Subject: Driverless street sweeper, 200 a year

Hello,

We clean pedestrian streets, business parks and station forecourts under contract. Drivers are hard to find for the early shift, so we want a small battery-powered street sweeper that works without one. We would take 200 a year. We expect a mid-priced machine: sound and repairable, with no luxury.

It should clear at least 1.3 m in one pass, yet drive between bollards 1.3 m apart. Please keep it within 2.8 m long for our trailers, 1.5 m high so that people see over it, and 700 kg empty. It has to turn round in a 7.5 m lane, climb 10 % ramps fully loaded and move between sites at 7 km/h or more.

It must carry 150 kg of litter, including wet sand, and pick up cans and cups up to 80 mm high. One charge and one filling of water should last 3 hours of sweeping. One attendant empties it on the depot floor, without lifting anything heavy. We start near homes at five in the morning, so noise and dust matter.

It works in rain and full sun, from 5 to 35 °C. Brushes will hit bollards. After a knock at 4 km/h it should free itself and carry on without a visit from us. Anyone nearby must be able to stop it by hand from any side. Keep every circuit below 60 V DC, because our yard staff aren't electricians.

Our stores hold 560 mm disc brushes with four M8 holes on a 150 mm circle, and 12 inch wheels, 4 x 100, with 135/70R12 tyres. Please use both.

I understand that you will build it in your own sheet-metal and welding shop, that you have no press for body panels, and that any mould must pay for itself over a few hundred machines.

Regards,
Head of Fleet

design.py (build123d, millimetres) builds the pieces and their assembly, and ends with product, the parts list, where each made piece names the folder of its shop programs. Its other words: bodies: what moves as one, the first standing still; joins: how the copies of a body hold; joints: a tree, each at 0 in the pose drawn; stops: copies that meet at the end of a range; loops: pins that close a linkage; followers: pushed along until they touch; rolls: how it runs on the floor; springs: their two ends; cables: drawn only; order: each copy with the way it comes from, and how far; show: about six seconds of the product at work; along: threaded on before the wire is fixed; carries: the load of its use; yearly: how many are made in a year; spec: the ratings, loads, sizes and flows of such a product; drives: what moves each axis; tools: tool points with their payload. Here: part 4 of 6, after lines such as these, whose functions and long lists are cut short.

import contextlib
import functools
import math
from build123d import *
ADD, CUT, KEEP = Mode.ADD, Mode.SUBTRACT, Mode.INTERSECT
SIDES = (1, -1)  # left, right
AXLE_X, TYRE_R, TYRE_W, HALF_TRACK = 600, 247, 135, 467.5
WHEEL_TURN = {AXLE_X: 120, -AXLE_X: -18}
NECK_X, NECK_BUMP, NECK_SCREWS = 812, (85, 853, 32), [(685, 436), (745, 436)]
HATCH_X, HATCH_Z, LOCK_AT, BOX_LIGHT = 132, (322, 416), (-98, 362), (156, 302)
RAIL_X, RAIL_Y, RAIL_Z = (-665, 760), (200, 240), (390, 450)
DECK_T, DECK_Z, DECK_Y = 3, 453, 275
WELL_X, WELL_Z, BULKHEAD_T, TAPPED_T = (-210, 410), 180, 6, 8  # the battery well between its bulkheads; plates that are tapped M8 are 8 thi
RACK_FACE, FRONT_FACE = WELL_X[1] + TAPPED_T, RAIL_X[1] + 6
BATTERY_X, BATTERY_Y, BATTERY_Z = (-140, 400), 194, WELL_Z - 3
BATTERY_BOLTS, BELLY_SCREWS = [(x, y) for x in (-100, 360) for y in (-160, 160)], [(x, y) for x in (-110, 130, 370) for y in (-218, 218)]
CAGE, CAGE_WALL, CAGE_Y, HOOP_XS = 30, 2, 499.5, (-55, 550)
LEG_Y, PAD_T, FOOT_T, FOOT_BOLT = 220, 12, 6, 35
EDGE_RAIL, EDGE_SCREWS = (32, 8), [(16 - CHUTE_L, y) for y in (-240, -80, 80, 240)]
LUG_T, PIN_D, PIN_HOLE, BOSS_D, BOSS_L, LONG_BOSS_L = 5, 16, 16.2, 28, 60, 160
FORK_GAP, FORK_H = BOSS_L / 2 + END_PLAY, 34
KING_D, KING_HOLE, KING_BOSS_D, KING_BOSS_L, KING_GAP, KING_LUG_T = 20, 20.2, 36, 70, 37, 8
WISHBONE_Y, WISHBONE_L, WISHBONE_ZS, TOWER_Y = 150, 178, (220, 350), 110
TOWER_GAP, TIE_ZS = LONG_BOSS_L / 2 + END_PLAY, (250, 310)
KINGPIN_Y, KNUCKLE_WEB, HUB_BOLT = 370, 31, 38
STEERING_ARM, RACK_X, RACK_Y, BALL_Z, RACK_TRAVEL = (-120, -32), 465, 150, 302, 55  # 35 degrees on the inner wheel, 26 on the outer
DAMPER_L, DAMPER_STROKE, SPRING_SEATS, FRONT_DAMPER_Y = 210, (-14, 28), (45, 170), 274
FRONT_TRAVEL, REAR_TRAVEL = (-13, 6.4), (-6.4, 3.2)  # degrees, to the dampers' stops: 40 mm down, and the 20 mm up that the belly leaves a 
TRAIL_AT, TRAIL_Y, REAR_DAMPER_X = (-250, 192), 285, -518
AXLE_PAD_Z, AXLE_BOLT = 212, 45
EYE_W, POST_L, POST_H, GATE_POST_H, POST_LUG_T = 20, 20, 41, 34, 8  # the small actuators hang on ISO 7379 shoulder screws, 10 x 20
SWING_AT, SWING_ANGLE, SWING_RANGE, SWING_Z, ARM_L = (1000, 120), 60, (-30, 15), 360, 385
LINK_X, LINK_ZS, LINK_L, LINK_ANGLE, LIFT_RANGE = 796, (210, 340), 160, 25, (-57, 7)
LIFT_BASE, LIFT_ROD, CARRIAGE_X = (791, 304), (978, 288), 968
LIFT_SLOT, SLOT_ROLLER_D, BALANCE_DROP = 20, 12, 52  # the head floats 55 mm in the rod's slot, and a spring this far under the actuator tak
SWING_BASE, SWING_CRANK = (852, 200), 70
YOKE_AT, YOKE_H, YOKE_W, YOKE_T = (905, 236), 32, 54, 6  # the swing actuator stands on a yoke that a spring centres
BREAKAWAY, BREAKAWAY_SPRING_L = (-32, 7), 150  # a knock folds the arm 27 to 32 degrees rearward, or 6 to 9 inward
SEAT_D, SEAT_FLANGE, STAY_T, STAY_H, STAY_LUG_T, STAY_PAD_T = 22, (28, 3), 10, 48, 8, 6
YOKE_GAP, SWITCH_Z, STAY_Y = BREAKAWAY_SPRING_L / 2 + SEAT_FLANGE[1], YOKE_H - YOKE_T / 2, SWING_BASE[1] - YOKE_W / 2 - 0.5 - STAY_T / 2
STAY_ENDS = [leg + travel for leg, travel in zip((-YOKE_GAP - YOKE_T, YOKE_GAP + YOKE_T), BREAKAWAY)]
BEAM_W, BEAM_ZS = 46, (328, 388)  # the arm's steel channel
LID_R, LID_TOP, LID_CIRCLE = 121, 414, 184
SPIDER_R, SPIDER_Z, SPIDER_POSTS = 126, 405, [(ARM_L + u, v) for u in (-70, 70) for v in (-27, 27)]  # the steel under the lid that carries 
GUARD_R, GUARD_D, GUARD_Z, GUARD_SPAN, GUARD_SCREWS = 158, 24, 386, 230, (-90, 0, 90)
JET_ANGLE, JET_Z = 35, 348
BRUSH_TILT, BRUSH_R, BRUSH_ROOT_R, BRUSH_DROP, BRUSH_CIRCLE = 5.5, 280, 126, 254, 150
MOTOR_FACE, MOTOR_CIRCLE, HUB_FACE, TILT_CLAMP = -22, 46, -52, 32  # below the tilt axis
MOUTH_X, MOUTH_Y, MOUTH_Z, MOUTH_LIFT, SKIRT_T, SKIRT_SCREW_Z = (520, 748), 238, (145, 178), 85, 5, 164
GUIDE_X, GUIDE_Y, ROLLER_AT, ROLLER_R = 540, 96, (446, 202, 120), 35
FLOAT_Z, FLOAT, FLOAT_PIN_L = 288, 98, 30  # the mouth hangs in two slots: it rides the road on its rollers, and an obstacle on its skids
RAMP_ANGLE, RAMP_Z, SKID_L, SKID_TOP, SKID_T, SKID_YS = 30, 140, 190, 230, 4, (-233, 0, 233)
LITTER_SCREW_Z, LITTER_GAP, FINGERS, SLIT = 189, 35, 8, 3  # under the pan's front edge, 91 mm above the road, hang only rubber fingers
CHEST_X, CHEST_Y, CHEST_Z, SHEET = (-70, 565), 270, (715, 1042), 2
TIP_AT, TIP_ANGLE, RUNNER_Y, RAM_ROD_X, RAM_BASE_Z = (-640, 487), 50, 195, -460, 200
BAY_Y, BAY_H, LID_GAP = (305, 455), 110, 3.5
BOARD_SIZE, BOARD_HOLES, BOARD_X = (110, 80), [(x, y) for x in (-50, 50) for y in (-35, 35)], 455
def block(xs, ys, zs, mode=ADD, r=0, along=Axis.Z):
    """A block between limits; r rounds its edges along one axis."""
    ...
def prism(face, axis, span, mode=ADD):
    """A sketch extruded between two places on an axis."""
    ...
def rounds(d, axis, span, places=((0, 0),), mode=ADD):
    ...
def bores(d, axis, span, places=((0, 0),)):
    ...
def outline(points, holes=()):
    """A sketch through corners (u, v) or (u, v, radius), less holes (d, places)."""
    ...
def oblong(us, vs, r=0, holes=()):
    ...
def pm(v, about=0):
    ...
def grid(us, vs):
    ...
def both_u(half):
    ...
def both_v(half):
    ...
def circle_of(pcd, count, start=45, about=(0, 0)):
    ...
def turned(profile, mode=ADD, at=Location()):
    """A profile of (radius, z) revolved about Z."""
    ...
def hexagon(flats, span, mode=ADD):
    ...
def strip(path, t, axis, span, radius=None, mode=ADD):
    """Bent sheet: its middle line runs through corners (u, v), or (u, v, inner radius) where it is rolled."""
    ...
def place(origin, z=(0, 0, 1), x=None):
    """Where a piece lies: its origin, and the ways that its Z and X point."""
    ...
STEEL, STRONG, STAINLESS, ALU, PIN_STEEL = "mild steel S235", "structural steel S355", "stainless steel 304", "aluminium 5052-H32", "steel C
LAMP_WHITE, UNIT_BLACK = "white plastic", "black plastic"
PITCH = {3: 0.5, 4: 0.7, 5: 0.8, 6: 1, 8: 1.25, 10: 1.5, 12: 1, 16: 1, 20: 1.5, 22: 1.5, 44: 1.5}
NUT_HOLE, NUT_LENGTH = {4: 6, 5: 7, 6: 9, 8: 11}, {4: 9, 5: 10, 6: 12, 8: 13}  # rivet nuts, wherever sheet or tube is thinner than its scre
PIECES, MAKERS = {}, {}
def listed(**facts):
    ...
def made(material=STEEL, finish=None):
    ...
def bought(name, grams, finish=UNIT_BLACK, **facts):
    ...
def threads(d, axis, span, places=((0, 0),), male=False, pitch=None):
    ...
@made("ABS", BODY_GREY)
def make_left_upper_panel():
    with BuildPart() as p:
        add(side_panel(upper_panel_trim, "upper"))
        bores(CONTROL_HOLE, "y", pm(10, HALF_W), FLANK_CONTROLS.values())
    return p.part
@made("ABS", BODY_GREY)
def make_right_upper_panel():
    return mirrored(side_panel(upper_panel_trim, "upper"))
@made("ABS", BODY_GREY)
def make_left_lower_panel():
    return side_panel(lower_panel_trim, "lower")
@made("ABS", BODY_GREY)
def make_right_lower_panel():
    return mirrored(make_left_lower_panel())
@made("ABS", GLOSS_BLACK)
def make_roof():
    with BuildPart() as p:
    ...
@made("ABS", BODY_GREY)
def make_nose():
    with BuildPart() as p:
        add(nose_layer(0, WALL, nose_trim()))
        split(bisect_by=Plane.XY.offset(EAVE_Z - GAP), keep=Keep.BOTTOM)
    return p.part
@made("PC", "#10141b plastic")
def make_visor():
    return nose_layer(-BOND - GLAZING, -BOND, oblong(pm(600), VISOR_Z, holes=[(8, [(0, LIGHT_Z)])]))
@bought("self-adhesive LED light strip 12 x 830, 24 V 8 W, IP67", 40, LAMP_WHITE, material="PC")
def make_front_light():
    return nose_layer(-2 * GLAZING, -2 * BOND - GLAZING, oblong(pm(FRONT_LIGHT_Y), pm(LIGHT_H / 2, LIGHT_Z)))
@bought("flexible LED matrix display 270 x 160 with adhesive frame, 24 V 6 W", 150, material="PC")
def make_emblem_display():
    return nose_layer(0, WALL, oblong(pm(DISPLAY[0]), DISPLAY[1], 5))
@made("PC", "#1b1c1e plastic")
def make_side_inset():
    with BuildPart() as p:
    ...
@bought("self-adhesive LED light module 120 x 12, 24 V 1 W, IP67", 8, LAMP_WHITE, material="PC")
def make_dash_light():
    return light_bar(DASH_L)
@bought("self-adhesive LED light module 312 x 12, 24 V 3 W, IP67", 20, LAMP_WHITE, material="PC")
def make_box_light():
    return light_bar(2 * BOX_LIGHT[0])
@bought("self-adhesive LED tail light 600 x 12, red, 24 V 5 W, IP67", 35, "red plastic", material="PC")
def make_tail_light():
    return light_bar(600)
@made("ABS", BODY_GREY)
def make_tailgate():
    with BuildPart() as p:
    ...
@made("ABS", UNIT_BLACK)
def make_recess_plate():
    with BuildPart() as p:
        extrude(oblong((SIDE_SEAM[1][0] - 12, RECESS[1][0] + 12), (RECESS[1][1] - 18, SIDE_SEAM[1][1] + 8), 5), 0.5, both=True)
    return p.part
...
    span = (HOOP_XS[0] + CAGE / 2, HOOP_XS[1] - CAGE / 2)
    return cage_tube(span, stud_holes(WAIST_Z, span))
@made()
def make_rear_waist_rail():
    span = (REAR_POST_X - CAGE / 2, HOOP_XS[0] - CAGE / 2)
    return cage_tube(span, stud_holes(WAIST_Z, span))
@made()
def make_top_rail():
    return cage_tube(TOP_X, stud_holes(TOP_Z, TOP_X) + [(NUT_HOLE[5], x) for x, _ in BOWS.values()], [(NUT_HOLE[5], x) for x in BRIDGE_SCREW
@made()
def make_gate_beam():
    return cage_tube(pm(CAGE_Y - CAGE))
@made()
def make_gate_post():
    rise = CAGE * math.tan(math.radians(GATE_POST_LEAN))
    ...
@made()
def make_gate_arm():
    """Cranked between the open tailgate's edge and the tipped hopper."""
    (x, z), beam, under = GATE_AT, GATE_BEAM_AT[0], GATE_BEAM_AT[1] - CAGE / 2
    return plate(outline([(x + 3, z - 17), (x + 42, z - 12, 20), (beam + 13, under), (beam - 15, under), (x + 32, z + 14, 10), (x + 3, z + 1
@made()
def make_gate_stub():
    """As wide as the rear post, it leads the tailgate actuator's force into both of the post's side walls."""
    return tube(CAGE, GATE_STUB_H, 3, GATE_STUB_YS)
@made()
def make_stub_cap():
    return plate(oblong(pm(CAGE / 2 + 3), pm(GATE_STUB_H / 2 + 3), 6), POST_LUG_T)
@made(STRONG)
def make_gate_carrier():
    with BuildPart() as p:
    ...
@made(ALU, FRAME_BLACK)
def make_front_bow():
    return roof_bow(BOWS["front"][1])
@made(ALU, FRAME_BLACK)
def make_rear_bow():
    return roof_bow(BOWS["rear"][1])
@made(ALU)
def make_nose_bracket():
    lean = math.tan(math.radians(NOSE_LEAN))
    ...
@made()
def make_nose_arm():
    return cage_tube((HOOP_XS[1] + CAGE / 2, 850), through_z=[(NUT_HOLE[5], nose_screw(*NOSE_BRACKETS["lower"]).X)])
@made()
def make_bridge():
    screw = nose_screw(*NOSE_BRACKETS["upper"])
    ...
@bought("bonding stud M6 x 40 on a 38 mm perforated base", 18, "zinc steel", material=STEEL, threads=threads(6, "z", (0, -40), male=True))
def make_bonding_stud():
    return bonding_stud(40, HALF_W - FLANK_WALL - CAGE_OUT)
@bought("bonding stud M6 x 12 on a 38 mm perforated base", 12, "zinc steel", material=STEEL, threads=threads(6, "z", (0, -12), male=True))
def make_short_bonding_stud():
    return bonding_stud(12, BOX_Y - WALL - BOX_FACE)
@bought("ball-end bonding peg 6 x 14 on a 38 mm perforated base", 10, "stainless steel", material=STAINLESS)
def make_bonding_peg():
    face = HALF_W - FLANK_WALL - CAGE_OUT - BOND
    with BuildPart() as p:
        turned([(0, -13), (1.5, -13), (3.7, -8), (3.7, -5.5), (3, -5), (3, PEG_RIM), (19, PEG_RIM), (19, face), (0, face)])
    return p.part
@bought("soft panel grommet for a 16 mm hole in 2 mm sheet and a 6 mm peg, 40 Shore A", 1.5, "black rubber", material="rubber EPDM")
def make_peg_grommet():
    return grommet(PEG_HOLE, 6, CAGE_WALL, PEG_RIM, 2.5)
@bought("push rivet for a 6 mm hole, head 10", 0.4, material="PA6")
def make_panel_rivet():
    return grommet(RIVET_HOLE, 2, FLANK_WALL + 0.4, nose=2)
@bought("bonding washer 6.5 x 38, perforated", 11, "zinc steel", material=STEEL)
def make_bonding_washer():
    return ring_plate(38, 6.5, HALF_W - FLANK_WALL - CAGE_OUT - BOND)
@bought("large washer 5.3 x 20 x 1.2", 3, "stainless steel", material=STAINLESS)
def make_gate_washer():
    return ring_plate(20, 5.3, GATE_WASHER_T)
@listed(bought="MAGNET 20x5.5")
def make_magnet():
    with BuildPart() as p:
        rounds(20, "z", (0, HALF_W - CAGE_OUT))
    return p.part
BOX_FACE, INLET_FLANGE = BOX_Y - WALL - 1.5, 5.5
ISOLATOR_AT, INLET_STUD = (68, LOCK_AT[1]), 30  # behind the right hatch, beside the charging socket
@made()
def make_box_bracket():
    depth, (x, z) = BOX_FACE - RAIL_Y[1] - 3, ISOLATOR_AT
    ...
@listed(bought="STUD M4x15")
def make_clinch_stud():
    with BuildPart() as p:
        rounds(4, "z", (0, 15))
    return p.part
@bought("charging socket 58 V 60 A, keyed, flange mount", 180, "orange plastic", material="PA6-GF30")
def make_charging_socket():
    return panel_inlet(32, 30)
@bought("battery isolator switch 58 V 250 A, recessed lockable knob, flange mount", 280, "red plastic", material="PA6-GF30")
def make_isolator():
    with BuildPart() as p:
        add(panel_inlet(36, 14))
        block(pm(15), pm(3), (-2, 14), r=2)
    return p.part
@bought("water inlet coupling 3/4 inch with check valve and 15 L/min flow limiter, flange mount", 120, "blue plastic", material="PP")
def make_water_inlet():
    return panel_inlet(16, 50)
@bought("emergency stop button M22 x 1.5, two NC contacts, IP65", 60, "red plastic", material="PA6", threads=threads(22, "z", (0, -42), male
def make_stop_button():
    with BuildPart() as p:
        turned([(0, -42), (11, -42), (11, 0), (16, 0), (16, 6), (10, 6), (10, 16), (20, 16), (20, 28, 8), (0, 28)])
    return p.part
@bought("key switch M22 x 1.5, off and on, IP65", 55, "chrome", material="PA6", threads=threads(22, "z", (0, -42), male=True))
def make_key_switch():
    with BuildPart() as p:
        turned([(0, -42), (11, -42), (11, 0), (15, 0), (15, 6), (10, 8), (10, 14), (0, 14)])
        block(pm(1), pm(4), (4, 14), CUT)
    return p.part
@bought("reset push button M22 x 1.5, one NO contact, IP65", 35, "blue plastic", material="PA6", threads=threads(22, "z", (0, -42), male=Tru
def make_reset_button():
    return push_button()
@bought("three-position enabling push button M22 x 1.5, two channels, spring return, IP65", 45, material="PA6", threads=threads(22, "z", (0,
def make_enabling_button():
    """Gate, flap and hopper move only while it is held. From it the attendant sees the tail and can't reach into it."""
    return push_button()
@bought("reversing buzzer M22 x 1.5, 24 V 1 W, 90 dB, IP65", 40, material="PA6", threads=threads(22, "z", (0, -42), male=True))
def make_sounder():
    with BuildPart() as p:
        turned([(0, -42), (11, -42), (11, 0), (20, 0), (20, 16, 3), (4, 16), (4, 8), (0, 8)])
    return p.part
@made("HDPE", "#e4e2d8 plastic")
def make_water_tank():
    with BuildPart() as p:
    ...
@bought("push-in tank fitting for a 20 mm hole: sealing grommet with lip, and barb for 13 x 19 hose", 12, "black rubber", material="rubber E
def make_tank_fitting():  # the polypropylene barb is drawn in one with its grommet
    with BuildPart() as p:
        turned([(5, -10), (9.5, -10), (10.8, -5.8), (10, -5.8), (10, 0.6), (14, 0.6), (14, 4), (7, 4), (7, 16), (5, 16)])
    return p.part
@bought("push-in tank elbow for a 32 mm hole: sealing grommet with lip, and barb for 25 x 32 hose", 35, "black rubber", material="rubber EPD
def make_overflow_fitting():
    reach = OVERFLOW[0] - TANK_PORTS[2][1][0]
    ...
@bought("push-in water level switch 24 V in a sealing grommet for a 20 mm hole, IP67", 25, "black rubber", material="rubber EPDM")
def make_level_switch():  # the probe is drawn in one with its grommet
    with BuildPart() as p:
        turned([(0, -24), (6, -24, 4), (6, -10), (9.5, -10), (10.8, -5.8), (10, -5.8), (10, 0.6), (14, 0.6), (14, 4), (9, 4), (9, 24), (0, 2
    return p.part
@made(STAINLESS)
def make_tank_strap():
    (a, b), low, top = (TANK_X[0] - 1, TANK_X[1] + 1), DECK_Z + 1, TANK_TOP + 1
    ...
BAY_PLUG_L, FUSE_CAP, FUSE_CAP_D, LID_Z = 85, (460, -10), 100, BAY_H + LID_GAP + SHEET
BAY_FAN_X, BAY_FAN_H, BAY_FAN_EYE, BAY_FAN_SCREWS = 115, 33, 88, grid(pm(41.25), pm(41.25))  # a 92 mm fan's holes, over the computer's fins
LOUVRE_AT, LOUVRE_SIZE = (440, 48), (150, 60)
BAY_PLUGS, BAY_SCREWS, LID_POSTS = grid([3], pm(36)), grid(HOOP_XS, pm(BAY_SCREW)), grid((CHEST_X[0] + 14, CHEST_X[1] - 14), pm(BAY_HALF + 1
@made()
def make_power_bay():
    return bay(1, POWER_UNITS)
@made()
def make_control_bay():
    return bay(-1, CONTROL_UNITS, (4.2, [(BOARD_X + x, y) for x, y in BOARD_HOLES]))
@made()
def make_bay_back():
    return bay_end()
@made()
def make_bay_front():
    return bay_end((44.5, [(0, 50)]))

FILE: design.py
@made(ALU)
def make_bay_lid():
    y, top = BAY_HALF + 5, BAY_H + LID_GAP + SHEET / 2
    with BuildPart() as p:
        strip([(y, top - 25), (y, top), (-y, top), (-y, top - 25)], SHEET, "x", (CHEST_X[0] + 34, CHEST_X[1] - 34))
        for end, way in zip(CHEST_X, SIDES):
            block((end, end + way * 34), pm(BAY_HALF + 2), pm(SHEET / 2, top))
            block((end - way * 3, end + way * 29), pm(BAY_HALF + 21), pm(SHEET / 2, top), r=6)
        bores(9, "z", pm(5, top), LID_POSTS)
        bores(FUSE_CAP_D, "z", pm(5, top), [FUSE_CAP])
        bores(BAY_FAN_EYE, "z", pm(5, top), [(BAY_FAN_X, 0)])
        bores(NUT_HOLE[4], "z", pm(5, top), [(BAY_FAN_X + x, y) for x, y in BAY_FAN_SCREWS])
    return p.part


@bought("cooling fan 92 x 92 x 25, 24 V 4 W, 100 m3/h free, speed signal, IP68, with filter mat under a clip-on guard", 170, material="PBT-GF30")
def make_bay_fan():  # without its blades and mat
    """Through mat and louvre it blows 40 m3/h, which carry off a bay's 70 W with a rise of 5 K."""
    with BuildPart() as p:
        extrude(oblong(pm(46), pm(46), 5, [(BAY_FAN_EYE, [(0, 0)]), (4.5, BAY_FAN_SCREWS)]), BAY_FAN_H)
        for k in range(-4, 5):
            block(pm(1, 9 * k), pm(math.sqrt(45 ** 2 - (9 * k) ** 2)), (BAY_FAN_H - 3, BAY_FAN_H))
        rounds(34, "z", (0, BAY_FAN_H))
    return p.part


@bought("clip-in outlet louvre for a 150 x 60 opening in 2 mm sheet, IP54", 45, material="PP")
def make_bay_louvre():  # its slats are drawn flat
    x, y = (size / 2 - 0.1 for size in LOUVRE_SIZE)
    with BuildPart() as p:
        block(pm(x + 5), pm(y + 5), (0, 6), r=4)
        block(pm(x), pm(y), (-SHEET, 0), r=3)
        for s in SIDES:
            prism(outline([(s * (y - 1.2), 0), (s * y, 0), (s * y, -SHEET - 0.2), (s * (y + 0.6), -SHEET - 0.2), (s * (y - 0.4), -7), (s * (y - 1.2), -7)]), "x", pm(15))
        for k in range(-3, 4):
            block(pm(x - 4), pm(3, 8 * k), (-SHEET, 6), CUT, 2)
    return p.part


@made("foam", "black foam")
def make_bay_gasket():
    """5 thick in the 3.5 that the lid's posts leave."""
    with BuildPart() as p:
        block((CHEST_X[0] - 3, CHEST_X[1] + 3), pm(BAY_HALF + 2), (-5, 0))
        for x, y in LID_POSTS:
            block(pm(10, x), pm(10, y), (-5, 0), CUT)
        block((CHEST_X[0] + 9, CHEST_X[1] - 9), pm(BAY_HALF - 12), (-5, 0), CUT, 4)
    return p.part


@bought("sealed bulkhead connector, keyed, M44 x 1.5, 2 x 200 A and 31 smaller poles, with its plug", 380, material="PA6-GF30", threads=threads(44, "z", (0, -10), male=True))
def make_bay_connector():
    with BuildPart() as p:
        turned([(0, -10), (22, -10), (22, 0), (26, 0), (26, 4), (22, 4), (22, 22), (26, 22), (26, 50), (22, 50), (22, BAY_PLUG_L), (0, BAY_PLUG_L)])
    return p.part


@bought("pull-out blanking grommet for a 100 mm hole in 2 mm sheet", 50, "black rubber", material="rubber EPDM")
def make_service_cap():
    """Under the service window: the fuses are changed through it."""
    with BuildPart() as p:
        add(grommet(FUSE_CAP_D, 0, SHEET, nose=2))
        block(pm(20), pm(2), (0, 14))
    return p.part


UNIT_SIZES = {name: size for name, (size, *_) in {**DECK_UNITS, **BRIDGE_UNITS, **POWER_UNITS, **CONTROL_UNITS, **REAR_UNITS, **CHEST_UNITS, **FILTER_UNITS}.items()}


def unit(name, shape="box"):
    """A bought unit on a foot with two ears: a box, a finned box, an upright can or a lying drum."""
    length, width, height = size = UNIT_SIZES[name]
    with BuildPart() as p:
        block(pm(length / 2 + 14), pm(12), (0, 4), r=4)
        if shape == "can":
            rounds(width, "z", (0, height))
            block(pm(length / 2), pm(8), (0, height - 16))
        elif shape == "drum":
            rounds(height - 4, "x", pm(length / 2), [(0, height / 2 + 1)])
            block((-length / 2, -length / 6), pm(width / 2), (0, height), r=8, along=Axis.X)
        else:
            block(pm(length / 2), pm(width / 2), (0, height), r=4)
        for k in range(-3, 4) if shape == "fins" else ():
            block(pm(length), pm(width / 28, k * width / 8), (height - 10, height), CUT)
        bores(4.5, "z", (0, 4), ears(size, (0, 0)))
    return p.part


@bought("diaphragm water pump 24 V 30 W, 4 L/min, 5 bar, with pressure switch and bypass", 750, material="PP")
def make_water_pump():
    return unit("Water pump", "drum")


@bought("solenoid water valve 24 V 5 W, G1/4, two outlets", 160, material="PP")
def make_water_valve():
    return unit("Water valve", "can")


@bought("water strainer 50 mesh", 90, "blue plastic", material="PP")
def make_strainer():
    return unit("Strainer", "can")


@bought("two-channel brushless motor driver 48 V 2 x 10 A, CAN, IP67", 650, "aluminium", material="aluminium A380")
def make_brush_driver():
    return unit("Brush driver", "fins")


@bought("fuse holder with 200 A 58 V fuse", 140, material="PA6-GF30")
def make_main_fuse():
    return unit("Main fuse")


@bought("fuse holder with 25 A 58 V fuse", 45, material="PA6-GF30")
def make_branch_fuse():
    return unit("Branch fuse")


@bought("sealed contactor 58 V 250 A with precharge, 24 V coil", 450, material="PA6-GF30")
def make_contactor():
    return unit("Contactor", "can")


@bought("DC-DC converter 48 V to 24 V 25 A and 12 V 15 A, current-limited, with enable input", 1300, "aluminium", material="aluminium A380")
def make_converter():
    return unit("Converter", "fins")


@bought("configurable safety relay 24 V: two-channel inputs for stop buttons, safety edge and enabling button, two safe output pairs", 220, "yellow plastic", material="PA6")
def make_safety_relay():
    return unit("Safety relay")


@bought("distribution block with 18 fuses in 58, 24 and 12 V groups, 30 A relay and return bar, 200 A", 260, material="PA6-GF30")
def make_fuse_block():
    return unit("Fuse block")


@bought("fanless driving computer 12 V 60 W with inertial unit and GNSS receiver", 1900, "aluminium", material="aluminium A380")
def make_computer():
    return unit("Computer", "fins")


@bought("vehicle controller 24 V 3 W, two CAN buses, brake outputs", 380, material="PA6-GF30")
def make_vehicle_controller():
    return unit("Vehicle controller")


@bought("Ethernet switch with cellular router 12 V 6 W", 350, "blue paint", material="aluminium A380")
def make_router():
    return unit("Router")


@bought("traction motor driver 48 V 150 A peak, CAN, brake output, IP67", 1900, "aluminium", material="aluminium A380")
def make_traction_driver():
    return unit("Traction driver", "fins")


@bought("fan motor driver 48 V 70 A, CAN, IP67", 1200, "aluminium", material="aluminium A380")
def make_fan_driver():
    return unit("Fan driver", "fins")


PORT_XS = [PORT_PITCH * (k - 1.5) for k in range(4)]
DECK_PORTS, DECK_POWER_PORTS = grid(PORT_XS, [PORT_PITCH * k for k in range(3)]), grid(pm(PORT_PITCH), [-36])


@bought("sealed junction box with 8 keyed M12 ports and their angled plugs, IP67", 330, material="PA6-GF30")
def make_junction_box():  # a port that is capped is drawn with a plug too
    (seat, reach, high), d, top = ANGLED_PLUG, M12_PLUG[0], JUNCTION[2]
    with BuildPart() as p:
        add(unit("Junction box"))
        rounds(d, "z", (top, top + high + d / 2), grid(PORT_XS, pm(seat)))
        for s in SIDES:
            rounds(d - 3, "y", (s * seat, s * reach), grid(PORT_XS, [top + high]))
    return p.part


@bought("sealed junction box with two M23 power ports of 30 A, 12 keyed M12 ports, and their plugs, IP67", 750, material="PA6-GF30")
def make_deck_junction():
    top = UNIT_SIZES["Deck junction"][2]
    with BuildPart() as p:
        add(unit("Deck junction"))
        for (d, length), places in ((M12_PLUG, DECK_PORTS), (M23_PLUG, DECK_POWER_PORTS)):
            rounds(d, "z", (top, top + length), places)
    return p.part


@bought("camera and Ethernet hub 12 V 5 W, keyed ports, IP67", 240, "aluminium", material="aluminium A380")
def make_sensor_hub():
    return unit("Sensor hub")


def grommet(hole, bore, panel, rim=1.5, nose=None):
    r, lip = hole / 2, -panel - 0.3
    end = lip - (nose or r / 6)
    with BuildPart() as p:
        turned([(bore / 2, end), (r - 0.2, end), (r + 0.7, lip), (r, lip), (r, 0), (r + 2, 0), (r + 2, rim), (bore / 2, rim, bool(bore))])
    return p.part


@bought("grommet for a 30 mm hole in 3 mm sheet, 25 mm bore", 2, "black rubber", material="rubber EPDM")
def make_cable_grommet():
    return grommet(30, 25, DECK_T)


@bought("grommet for a 30 mm hole in 8 mm plate, 25 mm bore", 4, "black rubber", material="rubber EPDM")
def make_long_grommet():
    return grommet(30, 25, TAPPED_T)


@bought("grommet for a 12 mm hole in 3 mm sheet, 9 mm bore", 0.6, "black rubber", material="rubber EPDM")
def make_small_grommet():
    return grommet(12, 9, 3)


@bought("cable gland M20 x 1.5 for a 7 mm cable", 10, material="PA6", threads=threads(20, "z", (0, -10), male=True))
def make_cable_gland():
    with BuildPart() as p:
        turned([(3.5, -10), (10, -10), (10, 0), (13, 0), (13, 5), (10, 5), (10, 18, 4), (3.5, 18)])
    return p.part


@bought("vibration motor 24 V 20 W, IP65", 650, material="aluminium A380")
def make_filter_shaker():
    return unit("Filter shaker", "drum")


@made("FR4", "green")
def make_cleaning_board():
    with BuildPart() as p:
        extrude(oblong(pm(BOARD_SIZE[0] / 2), pm(BOARD_SIZE[1] / 2), holes=[(3.2, BOARD_HOLES)]), 1.6)
    return p.part


@listed(bought="STANDOFF M3x12")
def make_board_spacer():
    return ring_plate(4.2, 3, 12)


# ---------------------------------------------------------------- standard screws and nuts

HEADS = {"ISO4762": ("Cap screw", {3: (5.5, 3, 2.5), 4: (7, 4, 3), 5: (8.5, 5, 4), 6: (10, 6, 5), 8: (13, 8, 6), 10: (16, 10, 8), 12: (18, 12, 10)}),
         "ISO7380": ("Button screw", {4: (7.6, 2.2, 2.5), 5: (9.5, 2.75, 3), 6: (10.5, 3.3, 4), 8: (14, 4.4, 5)}), "TAPPING": ("Tapping screw", {5.5: (10.4, 4.5, 4), 6.3: (12, 5.2, 5)})}
NUTS = {"ISO10511": ("Lock nut", {4: (7, 5), 6: (10, 7), 8: (13, 9.2), 10: (16, 11.4)}), "ISO4035": ("Thin nut", {10: (16, 5)})}
CAP, BUTTON = "ISO4762", "ISO7380"


@functools.cache
def make_screw(kind, d, length):
    head, high, key = HEADS[kind][1][d]
    crown = [(head / 2, 0.9 * high), (head / 2 - 0.1 * high, high)] if kind == CAP else [(head / 2, 0.3 * high), (0.33 * head, high)]
    with BuildPart() as p:
        turned([(0, -length), (d / 2 - 0.4, -length), (d / 2, 0.4 - length), (d / 2, 0), (head / 2, 0), *crown, (0, high)])
        hexagon(key, (0.45 * high, high), CUT)
    return p.part


@functools.cache
def make_nut(kind, d):
    flats, high = NUTS[kind][1][d]
    with BuildPart() as p:
        hexagon(flats, (0, high))
        bores(d, "z", (0, high))
    return p.part


@functools.cache
def make_washer(d):
    return ring_plate(*WASHERS[d])


@functools.cache
def make_ring_nut(d):
    return ring_plate(d + 8, d, 6)


@functools.cache
def make_rivet_nut(d):  # without its thin rim and the bulge that setting throws
    r, length = NUT_HOLE[d] / 2, NUT_LENGTH[d]
    with BuildPart() as p:
        turned([(d / 2, -length), (r - 0.3, -length), (r, 0.3 - length), (r, 0), (d / 2 + 0.3, 0), (d / 2 + 0.3, 1.25 * d - length), (d / 2, 1.25 * d - length)])
    return p.part

# ---------------------------------------------------------------- how copies are placed, joined and put in order

X, Y, Z = Vector(1, 0, 0), Vector(0, 1, 0), Vector(0, 0, 1)
HERE, FRAME, SIDE_NAME = Location(), "frame", {1: "left", -1: "right"}
PLACES, BODIES, JOINS, JOINTS, LOOPS, FOLLOWERS, SPRINGS, DRIVES, STOPS, TYRES, ORDER = {}, {FRAME: []}, [], [], [], [], [], [], [], [], []
BENCH = [(ORDER, FRAME)]


def numbers(vector):
    return [round(v, 4) + 0.0 for v in vector]


def way_of(at, local=Z):
    return (at * Pos(local)).position - at.position


def approach(way):
    """A step's way in: one move or several, from the piece's place outward."""
    return {"path": [numbers(move) for move in way]} if isinstance(way, list) else {"from": numbers(way.normalized()), "travel": round(way.length)}


def onward(first, then):
    return [first, *then] if then else first


def fit(piece, at, way, body=None, **joins):
    """Adds a copy. Without a way it goes in with the copy before it. joins: weld=copy, glue=[copies] and so on."""
    PLACES.setdefault(piece, []).append(at)
    copy, (steps, usual) = f"{piece}-{len(PLACES[piece])}", BENCH[-1]
    BODIES.setdefault(body or usual, []).append(copy)
    JOINS.extend([copy, other, how] for how, others in joins.items() for other in ([others] if isinstance(others, str) else others))
    if way is None:
        steps[-1]["put"].append(copy)
    else:
        steps.append({"put": [copy], **approach(way)})
    return copy


@contextlib.contextmanager
def bench(name, way, body=None):
    """What is fitted inside is built aside, and then goes in as one."""
    BENCH.append(([], body or BENCH[-1][1]))
    yield
    steps, _ = BENCH.pop()
    BENCH[-1][0].extend([{"group": name, "steps": steps}, {"put": [f"@{name}"], **approach(way)}])

def standard(name, maker, *sizes, **facts):
    PIECES[name], MAKERS[name] = facts, functools.partial(maker, *sizes)
    return name


def screw(kind, d, length, at, body=None, then=()):
    size = f"{'M' * (kind != 'TAPPING')}{d}x{length}"
    name = standard(f"{HEADS[kind][0]} {size}", make_screw, kind, d, length, bought=f"{kind} {size}")
    return fit(name, at, onward(way_of(at) * (length + 2), then), body)


def nut(kind, d, at, body=None, then=()):
    name = standard(f"{NUTS[kind][0]} M{d}", make_nut, kind, d, bought=f"{kind} M{d}")
    return fit(name, at, onward(way_of(at) * 16, then), body)


def washer(d, at, body=None, then=()):
    return fit(standard(f"Washer M{d}", make_washer, d, bought=f"ISO7089 M{d}"), at, onward(way_of(at) * 15, then), body)


def ring_nut(d, at, wall, then=(), barrel=14):
    """Behind the wall in which a unit sits."""
    name = standard(f"Ring nut M{d}", make_ring_nut, d, bought=f"ring nut M{d} x {PITCH[d]}", grams=round(d / 8), finish=UNIT_BLACK, material="PA6-GF30", threads=threads(d, "z", (0, 6)))
    fit(name, at * Pos(0, 0, -wall) * FLIP, onward(way_of(at) * -barrel, then))


def rivet_nuts(host, d, face, places=((0, 0),), then=()):
    """Set flush with a face, from its Z side."""
    length = NUT_LENGTH[d]
    name = standard(f"Rivet nut M{d}", make_rivet_nut, d, bought=f"rivet nut M{d}, knurled, flush head, for a {NUT_HOLE[d]} mm hole", grams=round(d ** 3 / 90, 1),
                    finish="stainless steel", material=STAINLESS, threads=threads(d, "z", (1.25 * d - length, -length)))
    for k, at in enumerate(places):
        fit(name, face * Pos(*at), None if k else onward(way_of(face) * (length + 3), then), crimp=host)


def bolt(d, length, at, grip, body=None):
    screw(CAP, d, length, at, body)
    nut("ISO10511", d, at * Pos(0, 0, -grip) * FLIP, body)


FLIP = Rot(180, 0, 0)


def lengthwise(y, x=0, z=0):
    """For a plate drawn in (x, z)."""
    return place((x, y, z), -Y)


def crosswise(x, side=1, y=0, z=0):
    """For a plate drawn in (y, z); side -1 turns it to the right."""
    return place((x, y, z), X * side, Y * side)


def flank(side, x, z, y=CAGE_OUT):
    """On one side of the body, Z outward."""
    return place((x, side * y, z), Y * side)


def bushes(boss_copy, then=()):
    piece, number = boss_copy.split("-")
    length = {"Boss": BOSS_L, "Heel boss": BOSS_L, "Long boss": LONG_BOSS_L, "King boss": KING_BOSS_L}[piece]
    for turn in (HERE, FLIP):
        end = PLACES[piece][int(number) - 1] * turn * Pos(0, 0, length / 2)
        fit("King bush" if piece == "King boss" else "Bush", end, onward(way_of(end) * 25, then), press=boss_copy)


def pinned(at, piece="Pin", body=None, way=None):
    """A pin through the middle at, head toward its Z, and the clip from its X."""
    d, grip = PINS[piece]
    fit(piece, at * Pos(0, 0, grip / 2), way or way_of(at) * (grip + d / 2), body)
    if d > PIN_D:
        washer(PIN_D, at * Pos(0, 0, -grip / 2 - PIN_PLAY) * FLIP, body)
    fit("Clip", at * Pos(0, 0, grip / 2 + pin_groove(d, grip)[1][1] - CLIP[2]), way_of(at, X) * 22, body)


def joint(name, kind, on, moves, at, axis, span=None, **more):
    JOINTS.append({"name": name, "type": kind, "on": on, "moves": moves, "at": numbers(Vector(at)), "axis": numbers(axis), **({"range": span if isinstance(span, dict) else list(span)} if span else {}), **more})


def loop(a, b, at, axis, **more):
    LOOPS.append({"between": [a, b], "at": numbers(Vector(at)), "axis": numbers(axis), **more})


def drive(name, by, rated, peak, speed, brake=False):
    DRIVES.append({"joint": name, "by": list(by), "rated": rated, "peak": peak, "speed": speed, "brake": brake})


def strut(piece, name, on, base, to, tip, axis, way, stroke, swing):
    """A damper or actuator between two bodies: its case swings on the first, and its rod closes the loop."""
    base, tip = Vector(base), Vector(tip)
    along = (tip - base).normalized()
    pair = fit(piece, place(base, axis, along), way, f"{name} case"), fit(f"{piece} rod", place(tip, axis, along), None, f"{name} rod")
    joint(f"{name} eye", "hinge", on, f"{name} case", base, axis, pm(swing))
    joint(f"{name} stroke", "slide", f"{name} case", f"{name} rod", tip, along, stroke)
    loop(f"{name} rod", to, tip, axis)
    return pair


def actuator(piece, name, on, base, to, tip, axis, way, swing, heads=(), thens=((), ())):
    kind, length = PIECES[piece]["bought"], (Vector(tip) - Vector(base)).length
    shut, stroke = SHUT[kind], STROKE[kind]
    pair = strut(piece, f"{name} actuator", on, base, to, tip, axis, way, (round(shut - length, 1), round(shut + stroke - length, 1)), swing)
    for body, eye, head, then in zip((on, to), (base, tip), heads, thens):
        fit("Shoulder screw", place(Vector(eye) - head * EYE_W / 2, head), onward(head * 35, then), body)
    return pair


def spring_unit(name, top, to, foot, axis, way):
    top, along = Vector(top), (Vector(foot) - Vector(top)).normalized()
    strut("Damper", f"{name} damper", FRAME, top, to, foot, axis, way, DAMPER_STROKE, 10)
    coil = fit("Road spring", place(top + along * SPRING_SEATS[0], along, axis), None, f"{name} damper case")
    SPRINGS.append({"copy": coil, "from": [f"{name} damper case", numbers(top + along * SPRING_SEATS[0])], "to": [f"{name} damper rod", numbers(top + along * SPRING_SEATS[1])]})
    pinned(place(top, axis, -Z), body=FRAME)
    pinned(place(foot, axis, -Z), body=to)


def mount(name, at, length=12):
    copy = fit(name, at, way_of(at) * 120)
    for ear in ears(UNIT_SIZES[name], (0, 0)):
        screw(CAP, 4, length, at * Pos(*ear, 4), then=[way_of(at) * 100])
    return copy


def lug_with_post(at, piece="Post lug", height=POST_H, **joins):
    """A lug that stands on the origin along Y, with its post on the Z side."""
    lug = fit(piece, at, way_of(at, Y) * 60, **joins)
    fit("Post", at * Pos(0, height, POST_LUG_T / 2), way_of(at) * 25, weld=lug)
    return (at * Pos(0, height, POST_LUG_T / 2 + POST_L + EYE_W / 2)).position


def connector(at):
    fit("Bay connector", at, way_of(at) * 30)
    ring_nut(44, at, SHEET, [Z * 120])


def shaft_end(at, body):
    fit("End washer", at, way_of(at) * -20, body)
    screw(CAP, 8, 20, at * Pos(0, 0, -2.5) * FLIP, body)


# ---------------------------------------------------------------- 1. the welded frame

LIFT_EYE_Y = SWING_AT[1] - FORK_GAP - LUG_T - POST_L - EYE_W / 2
tray = fit("Battery tray", HERE, Z * 300)
rails = {s: fit("Rail", Pos(0, s * RAIL_MID[0], RAIL_MID[1]), Z * 100, weld=tray) for s in SIDES}
rear_wall = fit("Rear bulkhead", crosswise(WELL_X[0] - BULKHEAD_T / 2), Z * -300, weld=[tray, *rails.values()])
fit("Middle bulkhead", crosswise(RACK_FACE - TAPPED_T / 2), Z * -300, weld=[tray, *rails.values()])
front_wall = fit("Front bulkhead", crosswise(FRONT_FACE - TAPPED_T / 2), X * 50, weld=list(rails.values()))
tail = fit("Tail member", place((RAIL_X[0] + 25, 0, RAIL_MID[1]), x=Y), Z * 100, weld=list(rails.values()))
towers, guides, box_brackets = [], [], {}
for s in SIDES:
    towers.append(fit("Wishbone tower", place((AXLE_X, s * TOWER_Y, 0), Y * s, X * -s), Z * -250, weld=rails[s]))
    guides.append(fit("Long boss", Pos(GUIDE_X, s * GUIDE_Y, 281), Z * -250, weld=towers[-1]))
    bracket = fit("Lift bracket", crosswise(FRONT_FACE, y=s * SWING_AT[1]), X * 60, weld=front_wall)
    for drop in (0, BALANCE_DROP):
        fit("Post", place((LIFT_BASE[0], s * (SWING_AT[1] - FORK_GAP - LUG_T), LIFT_BASE[1] - drop), Y * -s), X * 60, weld=bracket)
    fit("Fork", place((AXLE_X, s * RAIL_Y[1], WISHBONE_ZS[0] + DAMPER_L), Y * s), Y * s * 80, weld=rails[s])
    fit("Fork", place((WELL_X[0] - BULKHEAD_T, s * TRAIL_Y, TRAIL_AT[1]), -X), X * -80, weld=rear_wall)
    outrigger = fit("Damper outrigger", place((REAR_DAMPER_TOP_X, 0, RAIL_Z[1] + 5), x=X * s), Z * 50, weld=rails[s])
    fit("Fork", place((REAR_DAMPER_TOP_X, s * TRAIL_Y, RAIL_Z[1]), -Z, Y), Y * s * 100, weld=outrigger)
    box_brackets[s] = fit("Box bracket", place((0, s * BOX_FACE, 0), Y * -s, X * s), Y * s * 100, weld=tray)
    fit("Rear cheek", lengthwise(s * (RAIL_Y[1] - 8)), Z * -250, weld=[rails[s], rear_wall])
fit("Fork", place((WELL_X[0] - BULKHEAD_T, 0, RAM_BASE_Z), -X), X * -80, weld=rear_wall)
fit("Tower tie", crosswise(AXLE_X - TOWER_GAP - LUG_T - BULKHEAD_T / 2), Z * -200, weld=towers)
deck = fit("Deck", Pos(0, 0, RAIL_Z[1]), Z * 50, weld=[*rails.values(), *towers])
fit("Chute", CHUTE_FRAME, X * -100, weld=[deck, *[fit("Chute rib", lengthwise(y), X * -50, weld=tail) for y in pm(170)]])
for x, s in grid(HOOP_XS, SIDES):
    fit("Cage pad", Pos(x, s * LEG_Y, DECK_Z + PAD_T / 2), Z * 50, weld=deck)
for s in SIDES:
    fit("Fork", place((TIP_AT[0], s * RUNNER_Y, DECK_Z), x=Y), Z * 60, weld=deck)
mouth_hanger = lug_with_post(place((GUIDE_X + EYE_W / 2 + POST_L + POST_LUG_T / 2, 0, DECK_Z), -X, -Y), weld=deck)
for s, guide in zip(SIDES, guides):
    bushes(guide, [Y * -s * 50, Z * -300])
for at in (*REAR_WAYS, *both_v([AXLE_WAY, ARM_WAY[:2]])):
    fit("Cable grommet", Pos(*at, DECK_Z), Z * 20, snap=deck)
for y, z in both_u([ARM_WAY[1:], SWING_WAY]):
    fit("Long grommet", crosswise(FRONT_FACE, y=y, z=z), X * 20, snap=front_wall)
rivet_nuts(deck, 4, Pos(0, 0, DECK_Z), unit_screws(DECK_UNITS))
rivet_nuts(deck, 6, Pos(0, 0, DECK_Z), STRAP_SCREWS + BUFFERS)
rivet_nuts(tray, 8, Pos(0, 0, BATTERY_Z) * FLIP, BELLY_SCREWS)
for s in SIDES:
    rivet_nuts(rails[s], 5, place(Y * s * RAIL_Y[1], Y * s), [(x, -s * z) for x, z in CHEEK_SCREWS + NECK_SCREWS])
    rivet_nuts(box_brackets[s], 6, place((LOCK_AT[0], s * BOX_FACE, LOCK_AT[1]), Y * s))
INLETS = [(s, piece, flank(s, *at, BOX_FACE - 3) * FLIP * Rot(0, 0, turn))
          for s, piece, at, turn in ((1, "Water inlet", (0, LOCK_AT[1]), 0), (-1, "Charging socket", (0, LOCK_AT[1]), 0), (-1, "Isolator", ISOLATOR_AT, 90))]
for (s, _, at), x in grid(INLETS, pm(INLET_STUD)):
    fit("Clinch stud", at * Pos(x, 0, -3), Y * s * 20, press=box_brackets[s])
for s, piece, at in INLETS:
    fit(piece, at, [Y * -s * 18, Z * -300])
    for x in pm(INLET_STUD):
        nut("ISO10511", 4, at * Pos(x, 0, INLET_FLANGE))

# ---------------------------------------------------------------- 2. front suspension and steering

gear = fit("Steering gear", Pos(RACK_X, 0, RACK_Z), Z * -400), fit("Rack bar", Pos(RACK_X, 0, RACK_Z), None, "rack")
for y, z in RACK_SCREWS:
    screw(CAP, 8, 20, place((RACK_FACE + 12, y, z), X))
joint("steering", "slide", FRAME, "rack", (RACK_X, 0, RACK_Z), -Y, pm(RACK_TRAVEL))
drive("steering", gear, 2400, 4000, 57)  # 1.27 N m x 20 x 0.7 on a pinion of 7.5 mm radius; the driver limits the speed and holds the angle


def wishbone(body, s, z):
    root = place((AXLE_X, s * WISHBONE_Y, z), x=X * s)
    with bench(body, Y * s * 250, body):
        sleeve = fit("Long boss", root * Rot(0, 90, 0), Z * 50)
        cheeks = [fit("Wishbone cheek", root * turn, Y * s * 100, weld=sleeve) for turn in (HERE, Rot(0, 180, 0))]
        fit("Wishbone web", root * Pos(0, 0, 16 + LUG_T / 2), Z * 50, weld=cheeks)
        bushes(sleeve)
    pinned(place(root.position, -X, Y * s), "Long pin", way=[X * -300, Z * 300])


for s in SIDES:
    side, king, outer_y = SIDE_NAME[s], Pos(AXLE_X, s * KINGPIN_Y, TYRE_R), s * (WISHBONE_Y + WISHBONE_L)
    lower, upper, upright, knuckle, tie = (f"{side} {n}" for n in ("lower wishbone", "upper wishbone", "upright", "knuckle", "tie rod"))
    for body, name, z in zip((lower, upper), (f"{side} front suspension", upper), WISHBONE_ZS):
        wishbone(body, s, z)
        joint(name, "hinge", FRAME, body, (AXLE_X, s * WISHBONE_Y, z), X * s, FRONT_TRAVEL)
    spring_unit(f"{side} front", (AXLE_X, s * FRONT_DAMPER_Y, WISHBONE_ZS[0] + DAMPER_L), lower, (AXLE_X, s * FRONT_DAMPER_Y, WISHBONE_ZS[0]), X, Y * s * 150)
    with bench(upright, Y * s * 100, upright):
        web = fit("Upright web", crosswise(AXLE_X, s), Z * 50)
        bosses = [fit("Boss", place((AXLE_X, outer_y, z), X), X * 60, weld=web) for z in WISHBONE_ZS] + [fit("King boss", king, Y * s * 50, weld=web)]
        for copy in bosses:
            bushes(copy)
    for body, z in zip((lower, upper), WISHBONE_ZS):
        pinned(place((AXLE_X, outer_y, z), X, -Z), body=body)
    joint(upright, "hinge", lower, upright, (AXLE_X, outer_y, WISHBONE_ZS[0]), X * -s, FRONT_TRAVEL)
    loop(upper, upright, (AXLE_X, outer_y, WISHBONE_ZS[1]), X)
    wheel = place((AXLE_X, s * HALF_TRACK, TYRE_R), Y * s)
    with bench(knuckle, Y * s * 150, knuckle):
        fit(f"{side.capitalize()} knuckle", king, Z * 50)
        fit("Hub spindle", wheel, Y * s * 60)
        fit("Hub drum", wheel * Rot(0, 0, s * WHEEL_TURN[AXLE_X]), None, f"{side} front wheel")
        for x in pm(HUB_BOLT):
            screw(CAP, 12, 20, wheel * Pos(x, 0, HUB_BACK - KING_LUG_T) * FLIP)
    pinned(king, "King pin", knuckle)
    joint(f"{side} kingpin", "hinge", upright, knuckle, king.position, Z * s, (-27, 35.5))
    joint(f"{side} front wheel", "hinge", knuckle, f"{side} front wheel", wheel.position, Y)
    inner, outer = Vector(RACK_X, s * RACK_Y, BALL_Z), Vector(AXLE_X + STEERING_ARM[0], s * (KINGPIN_Y + STEERING_ARM[1]), BALL_Z)
    along = (outer - inner).normalized()
    with bench(tie, [Z * 15, Y * s * 60, X * -25, Y * s * 400], tie):
        fit("Tie rod", place((inner + outer) / 2 + along * 70, along, Z), Z * 50)
        for centre, inward, body in ((inner, along, "rack"), (outer, -along, knuckle)):
            nut("ISO4035", 10, place(centre + inward * (ROD_END_L + 5), -inward, Z))
            fit("Rod end", place(centre, x=inward), inward * -30)
            fit("Rod end ball", Pos(centre), None, body)
    screw(CAP, 10, 35, Pos(inner + Z * 10), "rack")
    bolt(10, 45, Pos(outer + Z * 10), 20 + KING_LUG_T, knuckle)
    joint(tie, "ball", "rack", tie, inner, along, {"tilt": [-25, 25], "lean": [-25, 25], "turn": [-3, 3]})
    loop(tie, knuckle, outer, Z, type="ball")

# ---------------------------------------------------------------- 3. rear axle, battery and safety edge

with bench("rear axle", [X * -30, Z * -400], "rear axle"):
    transaxle, half_shafts = fit("Transaxle", Pos(-AXLE_X, 0, TYRE_R), Z * 200), {}
    for s in SIDES:
        half_shafts[s] = fit("Half shaft", place((-AXLE_X, s * HALF_TRACK, TYRE_R), Y * s) * Rot(0, 0, s * WHEEL_TURN[-AXLE_X]), None, f"{SIDE_NAME[s]} rear wheel")
    for s in SIDES:
        with bench(f"{SIDE_NAME[s]} trailing arm", Z * -150):
            arm = fit("Trailing arm", Pos(0, s * TRAIL_Y, TRAIL_AT[1]), Z * 50)
            eye = fit("Heel boss", lengthwise(s * TRAIL_Y, *TRAIL_AT), X * 50, weld=arm)
            fit("Fork", place((REAR_DAMPER_X, s * TRAIL_Y, AXLE_PAD_Z), x=Y), Z * 50, weld=arm)
            for x in pm(AXLE_BOLT, -AXLE_X):
                fit("Crush sleeve", Pos(x, s * TRAIL_Y, AXLE_PAD_Z - SLEEVE[2]), Z * -50, weld=arm)
            bushes(eye)
        for x in pm(AXLE_BOLT, -AXLE_X):
            bolt(10, 65, Pos(x, s * TRAIL_Y, AXLE_PAD_Z + 12), 52)
joint("rear suspension", "hinge", FRAME, "rear axle", (TRAIL_AT[0], TRAIL_Y, TRAIL_AT[1]), Y, REAR_TRAVEL)
for s in SIDES:
    name = f"{SIDE_NAME[s]} rear wheel"
    pinned(place((TRAIL_AT[0], s * TRAIL_Y, TRAIL_AT[1]), Y * s, -Z))
    spring_unit(f"{SIDE_NAME[s]} rear", (REAR_DAMPER_TOP_X, s * TRAIL_Y, REAR_DAMPER_ZS[1]), "rear axle", (REAR_DAMPER_X, s * TRAIL_Y, REAR_DAMPER_ZS[0]), Y * s, [X * 90, Y * s * 150])
    joint(name, "hinge", "rear axle", name, (-AXLE_X, s * HALF_TRACK, TYRE_R), Y)
    drive(name, (transaxle, half_shafts[s]), 150, 300, 516, True)  # 3 kW at 2150 rpm x 25 x 0.9: one motor and a differential, listed as half for each wheel
for name, (_, (z, y)) in REAR_UNITS.items():
    mount(name, place((WELL_X[0] - BULKHEAD_T, y, z), -X, Z), 10)
with bench("battery", Z * -320):
    fit("Battery plate", Pos(0, 0, BATTERY_Z - 2), Z * 50)
    fit("Battery", Pos(0, 0, BATTERY_Z), Z * 50)
    for at in BATTERY_BOLTS:
        screw(CAP, 10, 16, Pos(*at, BATTERY_Z - 4) * FLIP)
for at in BELLY_SCREWS:
    screw(CAP, 8, 16, Pos(*at, BATTERY_Z - 4) * FLIP)
fit("Safety edge", CHUTE_FRAME, way_of(CHUTE_FRAME, X) * -80)
for at in EDGE_SCREWS:
    screw(BUTTON, 5, 12, CHUTE_FRAME * Pos(*at, 3))

# ---------------------------------------------------------------- 4. brush arms

ARMS = {s: Pos(SWING_AT[0], s * SWING_AT[1]) * Rot(0, 0, s * SWING_ANGLE) for s in SIDES}
HEADS_AT = {s: ARMS[s] * Pos(ARM_L, 0, SWING_Z) * Rot(0, BRUSH_TILT, 0) for s in SIDES}
for s in SIDES:
    side, y, arm_at, head = SIDE_NAME[s], s * SWING_AT[1], ARMS[s], HEADS_AT[s]
    lift, swing, carriage, yoke, arm, cradle, brush = (f"{side} {n}" for n in ("arm lift", "arm swing", "carriage", "yoke", "arm", "cradle", "brush"))
    links, tips = (f"{side} lower link", f"{side} upper link"), [Vector(LINK_X + LINK_END[0], y, z + LINK_END[1]) for z in LINK_ZS]
    for body, name, z, tip in zip(links, (lift, links[1]), LINK_ZS, tips):
        with bench(body, X * 100, body):
            bar = fit("Lift link", lengthwise(y, LINK_X, z) * Rot(0, 0, LINK_ANGLE), Z * 50)
            for copy in [fit("Boss", place(at, Y), Y * 60, weld=bar) for at in ((LINK_X, y, z), tip)]:
                bushes(copy)
        pinned(place((LINK_X, y, z), Y * s))
        joint(name, "hinge", FRAME, body, (LINK_X, y, z), -Y, LIFT_RANGE)
    with bench(carriage, [X * 36, Y * s * 200], carriage):
        shell = fit("Carriage", crosswise(CARRIAGE_X, -1, y, LINK_END[1]), Z * 50)
        for z in pm(KING_GAP + KING_LUG_T / 2, SWING_Z):
            fit("Swing lug", Pos(SWING_AT[0], y, z), X * 50, weld=shell)
        for drop in (0, BALANCE_DROP):
            fit("Long post", place((LIFT_ROD[0], s * (LIFT_EYE_Y + EYE_W / 2 + LONG_POST_L), LIFT_ROD[1] - drop), Y * -s), Y * -s * 100, weld=shell)
        middle, seats = Vector(YOKE_AT[0], s * SWING_BASE[1], YOKE_AT[1]), {}
        pad = fit("Stay pad", lengthwise(s * (STAY_Y - (STAY_T + STAY_PAD_T) / 2), CARRIAGE_X - 30, middle.Z), Y * s * 50, weld=shell)
        stay = fit("Swing stay", lengthwise(s * STAY_Y, *YOKE_AT), Y * s * 50, weld=pad)
        fit("Stay gusset", place((0, 0, middle.Z + 20), Z * s), X * 60, weld=[shell, stay])
        lugs = [fit("Stay lug", crosswise(middle.X + end - u * STAY_LUG_T / 2, s, middle.Y, middle.Z), Y * s * 60, weld=stay) for end, u in zip(STAY_ENDS, SIDES)]
        with bench(yoke, Y * s * 80, yoke):  # the spring goes in from a press, and the yoke then holds it
            slider = fit("Yoke", Pos(middle + Z * YOKE_H) * FLIP, Z * 50)
            fit("Post", Pos(SWING_BASE[0], middle.Y, middle.Z + YOKE_H), Z * 40, weld=slider)
            for piece, body, u in (("Spring seat", f"{side} rear seat", -1), ("Short spring seat", f"{side} front seat", 1)):
                seats[u] = body, fit(piece, place(middle + X * u * YOKE_GAP, X * -u), [X * -u * 45, Z * -60], body)
            coil = fit("Breakaway spring", place(middle - X * BREAKAWAY_SPRING_L / 2, X), Z * -60)
        pinned(place(middle + X * sum(STAY_ENDS) / 2, -X, Y * s), "Breakaway pin")
    joint(f"{side} breakaway", "slide", carriage, yoke, middle, X, BREAKAWAY)
    STOPS.extend({"joint": f"{side} breakaway", "at": at, "between": [slider, lug]} for at, lug in zip(BREAKAWAY, lugs))
    for (u, (body, copy)), travel in zip(seats.items(), BREAKAWAY[::-1]):
        joint(body, "slide", carriage, body, middle + X * u * YOKE_GAP, X, sorted((0, travel)))
        FOLLOWERS.append({"joint": body, "between": [copy, slider], "toward": u})
    SPRINGS.append({"copy": coil, **{end: [body, numbers(middle + X * u * BREAKAWAY_SPRING_L / 2)] for end, (u, (body, _)) in zip(("from", "to"), seats.items())}})
    for tip, outward, clip in zip(tips, (-s, s), (Z, -X)):
        pinned(place(tip, Y * outward, clip), body=carriage)
    with bench(f"{side} knock switch", [Y * -s * (STAY_T + 1), Z * 45, Y * s * 200], carriage):
        at = place((middle.X, s * (STAY_Y + STAY_T / 2 - 0.5), middle.Z + SWITCH_Z), Y * -s)
        fit("Knock switch", at, Y * -s * 40)
        ring_nut(12, at * FLIP, STAY_T - 0.5, barrel=32)
    joint(carriage, "hinge", links[0], carriage, tips[0], Y, LIFT_RANGE)
    loop(links[1], carriage, tips[1], Y)
    base, rod = (Vector(x, s * LIFT_EYE_Y, z) for x, z in (LIFT_BASE, LIFT_ROD))
    lifter = actuator("Lift actuator", f"{side} lift", FRAME, base, carriage, rod, -Y, [Y * -s * 30, Z * 400], 45, [Y * -s])
    fit("Slot roller", place(rod + Y * s * (EYE_W / 2 - 0.15), Y * -s), Y * -s * 25, f"{side} lift actuator rod")
    fit("Shoulder screw", place(rod + Y * s * EYE_W / 2, Y * -s), Y * -s * 35, carriage)
    drive(lift, lifter, 45, 45, 17, True)  # 1500 N on a lever of 30 mm or more; the loop keeps the roller at the slot's end
    hooks = {FRAME: base - Z * BALANCE_DROP, carriage: rod - Z * BALANCE_DROP}
    coil = fit("Balance spring", place(hooks[FRAME], Y, rod - base), Z * -200)
    SPRINGS.append({"copy": coil, **{end: [body, numbers(hook)] for end, (body, hook) in zip(("from", "to"), hooks.items())}})
    for body, hook in hooks.items():
        fit("Shoulder screw", place(hook + Y * s * EYE_W / 2, Y * -s), Y * -s * 35, body)
    with bench(arm, way_of(arm_at, X) * 200, arm):
        beam = fit("Arm beam", arm_at, Z * 50)
        tongue = fit("Arm tongue", arm_at * Pos(0, 0, BEAM_ZS[0] + LUG_T / 2), Z * -50, weld=beam)
        hub = fit("King boss", arm_at * Pos(0, 0, SWING_Z), Z * 90, weld=[beam, tongue])
        fit("Post", arm_at * Pos(SWING_CRANK, 0, BEAM_ZS[0]) * FLIP, Z * -40, weld=tongue)
        bushes(hub)
        at = arm_at * place((JET_WAY, -s * BEAM_W, JET_Z), Y * -s)
        fit("Small grommet", at, way_of(at) * 20, snap=beam)
        with bench(f"{side} brush drive", way_of(head) * -150, cradle):
            seat = fit("Motor cradle", head, Z * 50)
            for v in SIDES:
                rivet_nuts(seat, 8, head * place(Y * v * (BEAM_W - 3), Y * v), grid((0, TILT_CLAMP), [0]))
            motor = fit("Brush motor", head, way_of(head) * 100), fit("Brush shaft", head, None, brush)
            for at in circle_of(MOTOR_CIRCLE, 4):
                screw(BUTTON, 5, 12, head * Pos(*at, MOTOR_FACE - 4) * FLIP)
            fit("Key", head * Pos(0, 0, BRUSH_HUB_Z), way_of(head, X) * 60, brush)
        for u, v in grid((0, TILT_CLAMP), SIDES):
            screw(BUTTON, 8, 16, head * place((u, v * BEAM_W, 0), Y * v), cradle)
        with bench(f"{side} arm cover", Z * 200):
            spider = fit("Guard spider", arm_at * Pos(ARM_L, 0), Z * 50)
            for at in SPIDER_POSTS:
                fit("Short post", arm_at * Pos(*at, BEAM_ZS[1]), Z * -50, weld=spider)
            cover = fit("Arm cover", arm_at, Z * 120)
            for at in COVER_SCREWS:
                screw(BUTTON, 5, 16, arm_at * Pos(*at, LID_TOP))
            for angle in GUARD_SCREWS:
                at = arm_at * radial(angle, SPIDER_R, GUARD_Z)
                fit("Guard spacer", at, way_of(at) * 40)
            fit("Guard ring", arm_at * Pos(ARM_L, 0, GUARD_Z), Z * 120)
            for angle in GUARD_SCREWS:
                at = arm_at * radial(angle, SPIDER_R - LUG_T, GUARD_Z) * FLIP
                washer(6, at, then=[Z * -100])
                screw(BUTTON, 6, 40, at * Pos(0, 0, WASHERS[6][2]))
            for piece, angle in (("Blanking plug", s * JET_ANGLE), ("Spray jet", -s * JET_ANGLE)):
                at = arm_at * radial(angle, drum_r(JET_Z) + 0.3, JET_Z)
                fit(piece, at, way_of(at) * 60, glue=cover)
            fit("Jet nozzle", at, None)
        for at in SPIDER_POSTS:
            screw(CAP, 8, 12, arm_at * Pos(*at, BEAM_ZS[1] - 3) * FLIP)
        with bench(f"{side} brush hub", way_of(head) * -50, brush):
            hub = fit("Drive hub", head * Pos(0, 0, BRUSH_HUB_Z), Z * 50)
            fit("Brush flange", head * Pos(0, 0, HUB_FACE), way_of(head) * -40, weld=hub)
        shaft_end(head * Pos(0, 0, BRUSH_HUB_Z), brush)
    pinned(place((SWING_AT[0], y, SWING_Z), x=Y * -s), "King pin", carriage)
    joint(swing, "hinge", carriage, arm, (SWING_AT[0], y, SWING_Z), Z * s, SWING_RANGE)
    joint(f"{side} brush tilt", "hinge", arm, cradle, head.position, way_of(head, Y), (-2, 1.5), holds_by=[seat, beam])
    joint(brush, "hinge", cradle, brush, head.position, way_of(head) * -s)
    drive(brush, motor, 9, 18, 840)
    eye_z = BEAM_ZS[0] - POST_L - EYE_W / 2
    swinger = actuator("Short actuator", f"{side} swing", yoke, (SWING_BASE[0], s * SWING_BASE[1], eye_z), arm, (arm_at * Pos(SWING_CRANK, 0, eye_z)).position, Z, [Y * s * 120, Z * -300], 15, (Z, -Z))
    drive(swing, swinger, 67, 67, 15, True)  # 1500 N on a lever of 45 mm or more

with bench("prow", X * 400):
    foot = fit("Prow foot", crosswise(FRONT_FACE + TAPPED_T / 2), Z * 50)
    beam = fit("Prow tube", Pos(0, 0, PROW_TOP - PROW_TUBE[1] / 2), X * 50, weld=foot)
    spine = fit("Prow spine", lengthwise(0), Z * -100, weld=[foot, beam])
    fit("Prow plate", HERE, X * 250, weld=[spine, beam])
for y, z in PROW_SCREWS:
    screw(CAP, 8, 16, place((PROW_TUBE_X[0], y, z), X))
with bench("front cowl", Z * 100):
    cowl = fit("Front cowl", HERE, Z * 50)
    for at in COWL_STUDS:
        fit("Short bonding stud", Pos(*at, PROW_Z[1]), Z * -60, glue=cowl)
for at in COWL_STUDS:
    nut("ISO10511", 6, Pos(*at, PROW_Z[1] - 3) * FLIP, then=[Z * -65, Y * 18, Z * -300])
for s in SIDES:
    fit("Cheek", lengthwise(s * (RAIL_Y[1] + 1.5)), [Y * s * 20, X * 40, Z * -400])
    for x, z in CHEEK_SCREWS:
        screw(BUTTON, 5, 12, place((x, s * (RAIL_Y[1] + 3), z), Y * s))

# ---------------------------------------------------------------- 5. suction mouth

float_pin = crosswise(GUIDE_X, z=FLOAT_Z)
SKIRTS = [*[("Front flap", "Front clamp strip", crosswise(MOUTH_X[1], y=y), grid(LITTER_FLAP[1], [LITTER_SCREW_Z])) for y in pm(SKID_YS[2] / 2)],
          ("Rear skirt", "Long clamp strip", crosswise(MOUTH_X[0], -1), grid(LONG_SKIRT[1], [SKIRT_SCREW_Z])),
          *[("Side skirt", "Side clamp strip", place((MOUTH_MID, s * MOUTH_Y, 0), Y * s, X * -s), grid(SIDE_SKIRT[1], [SKIRT_SCREW_Z])) for s in SIDES]]
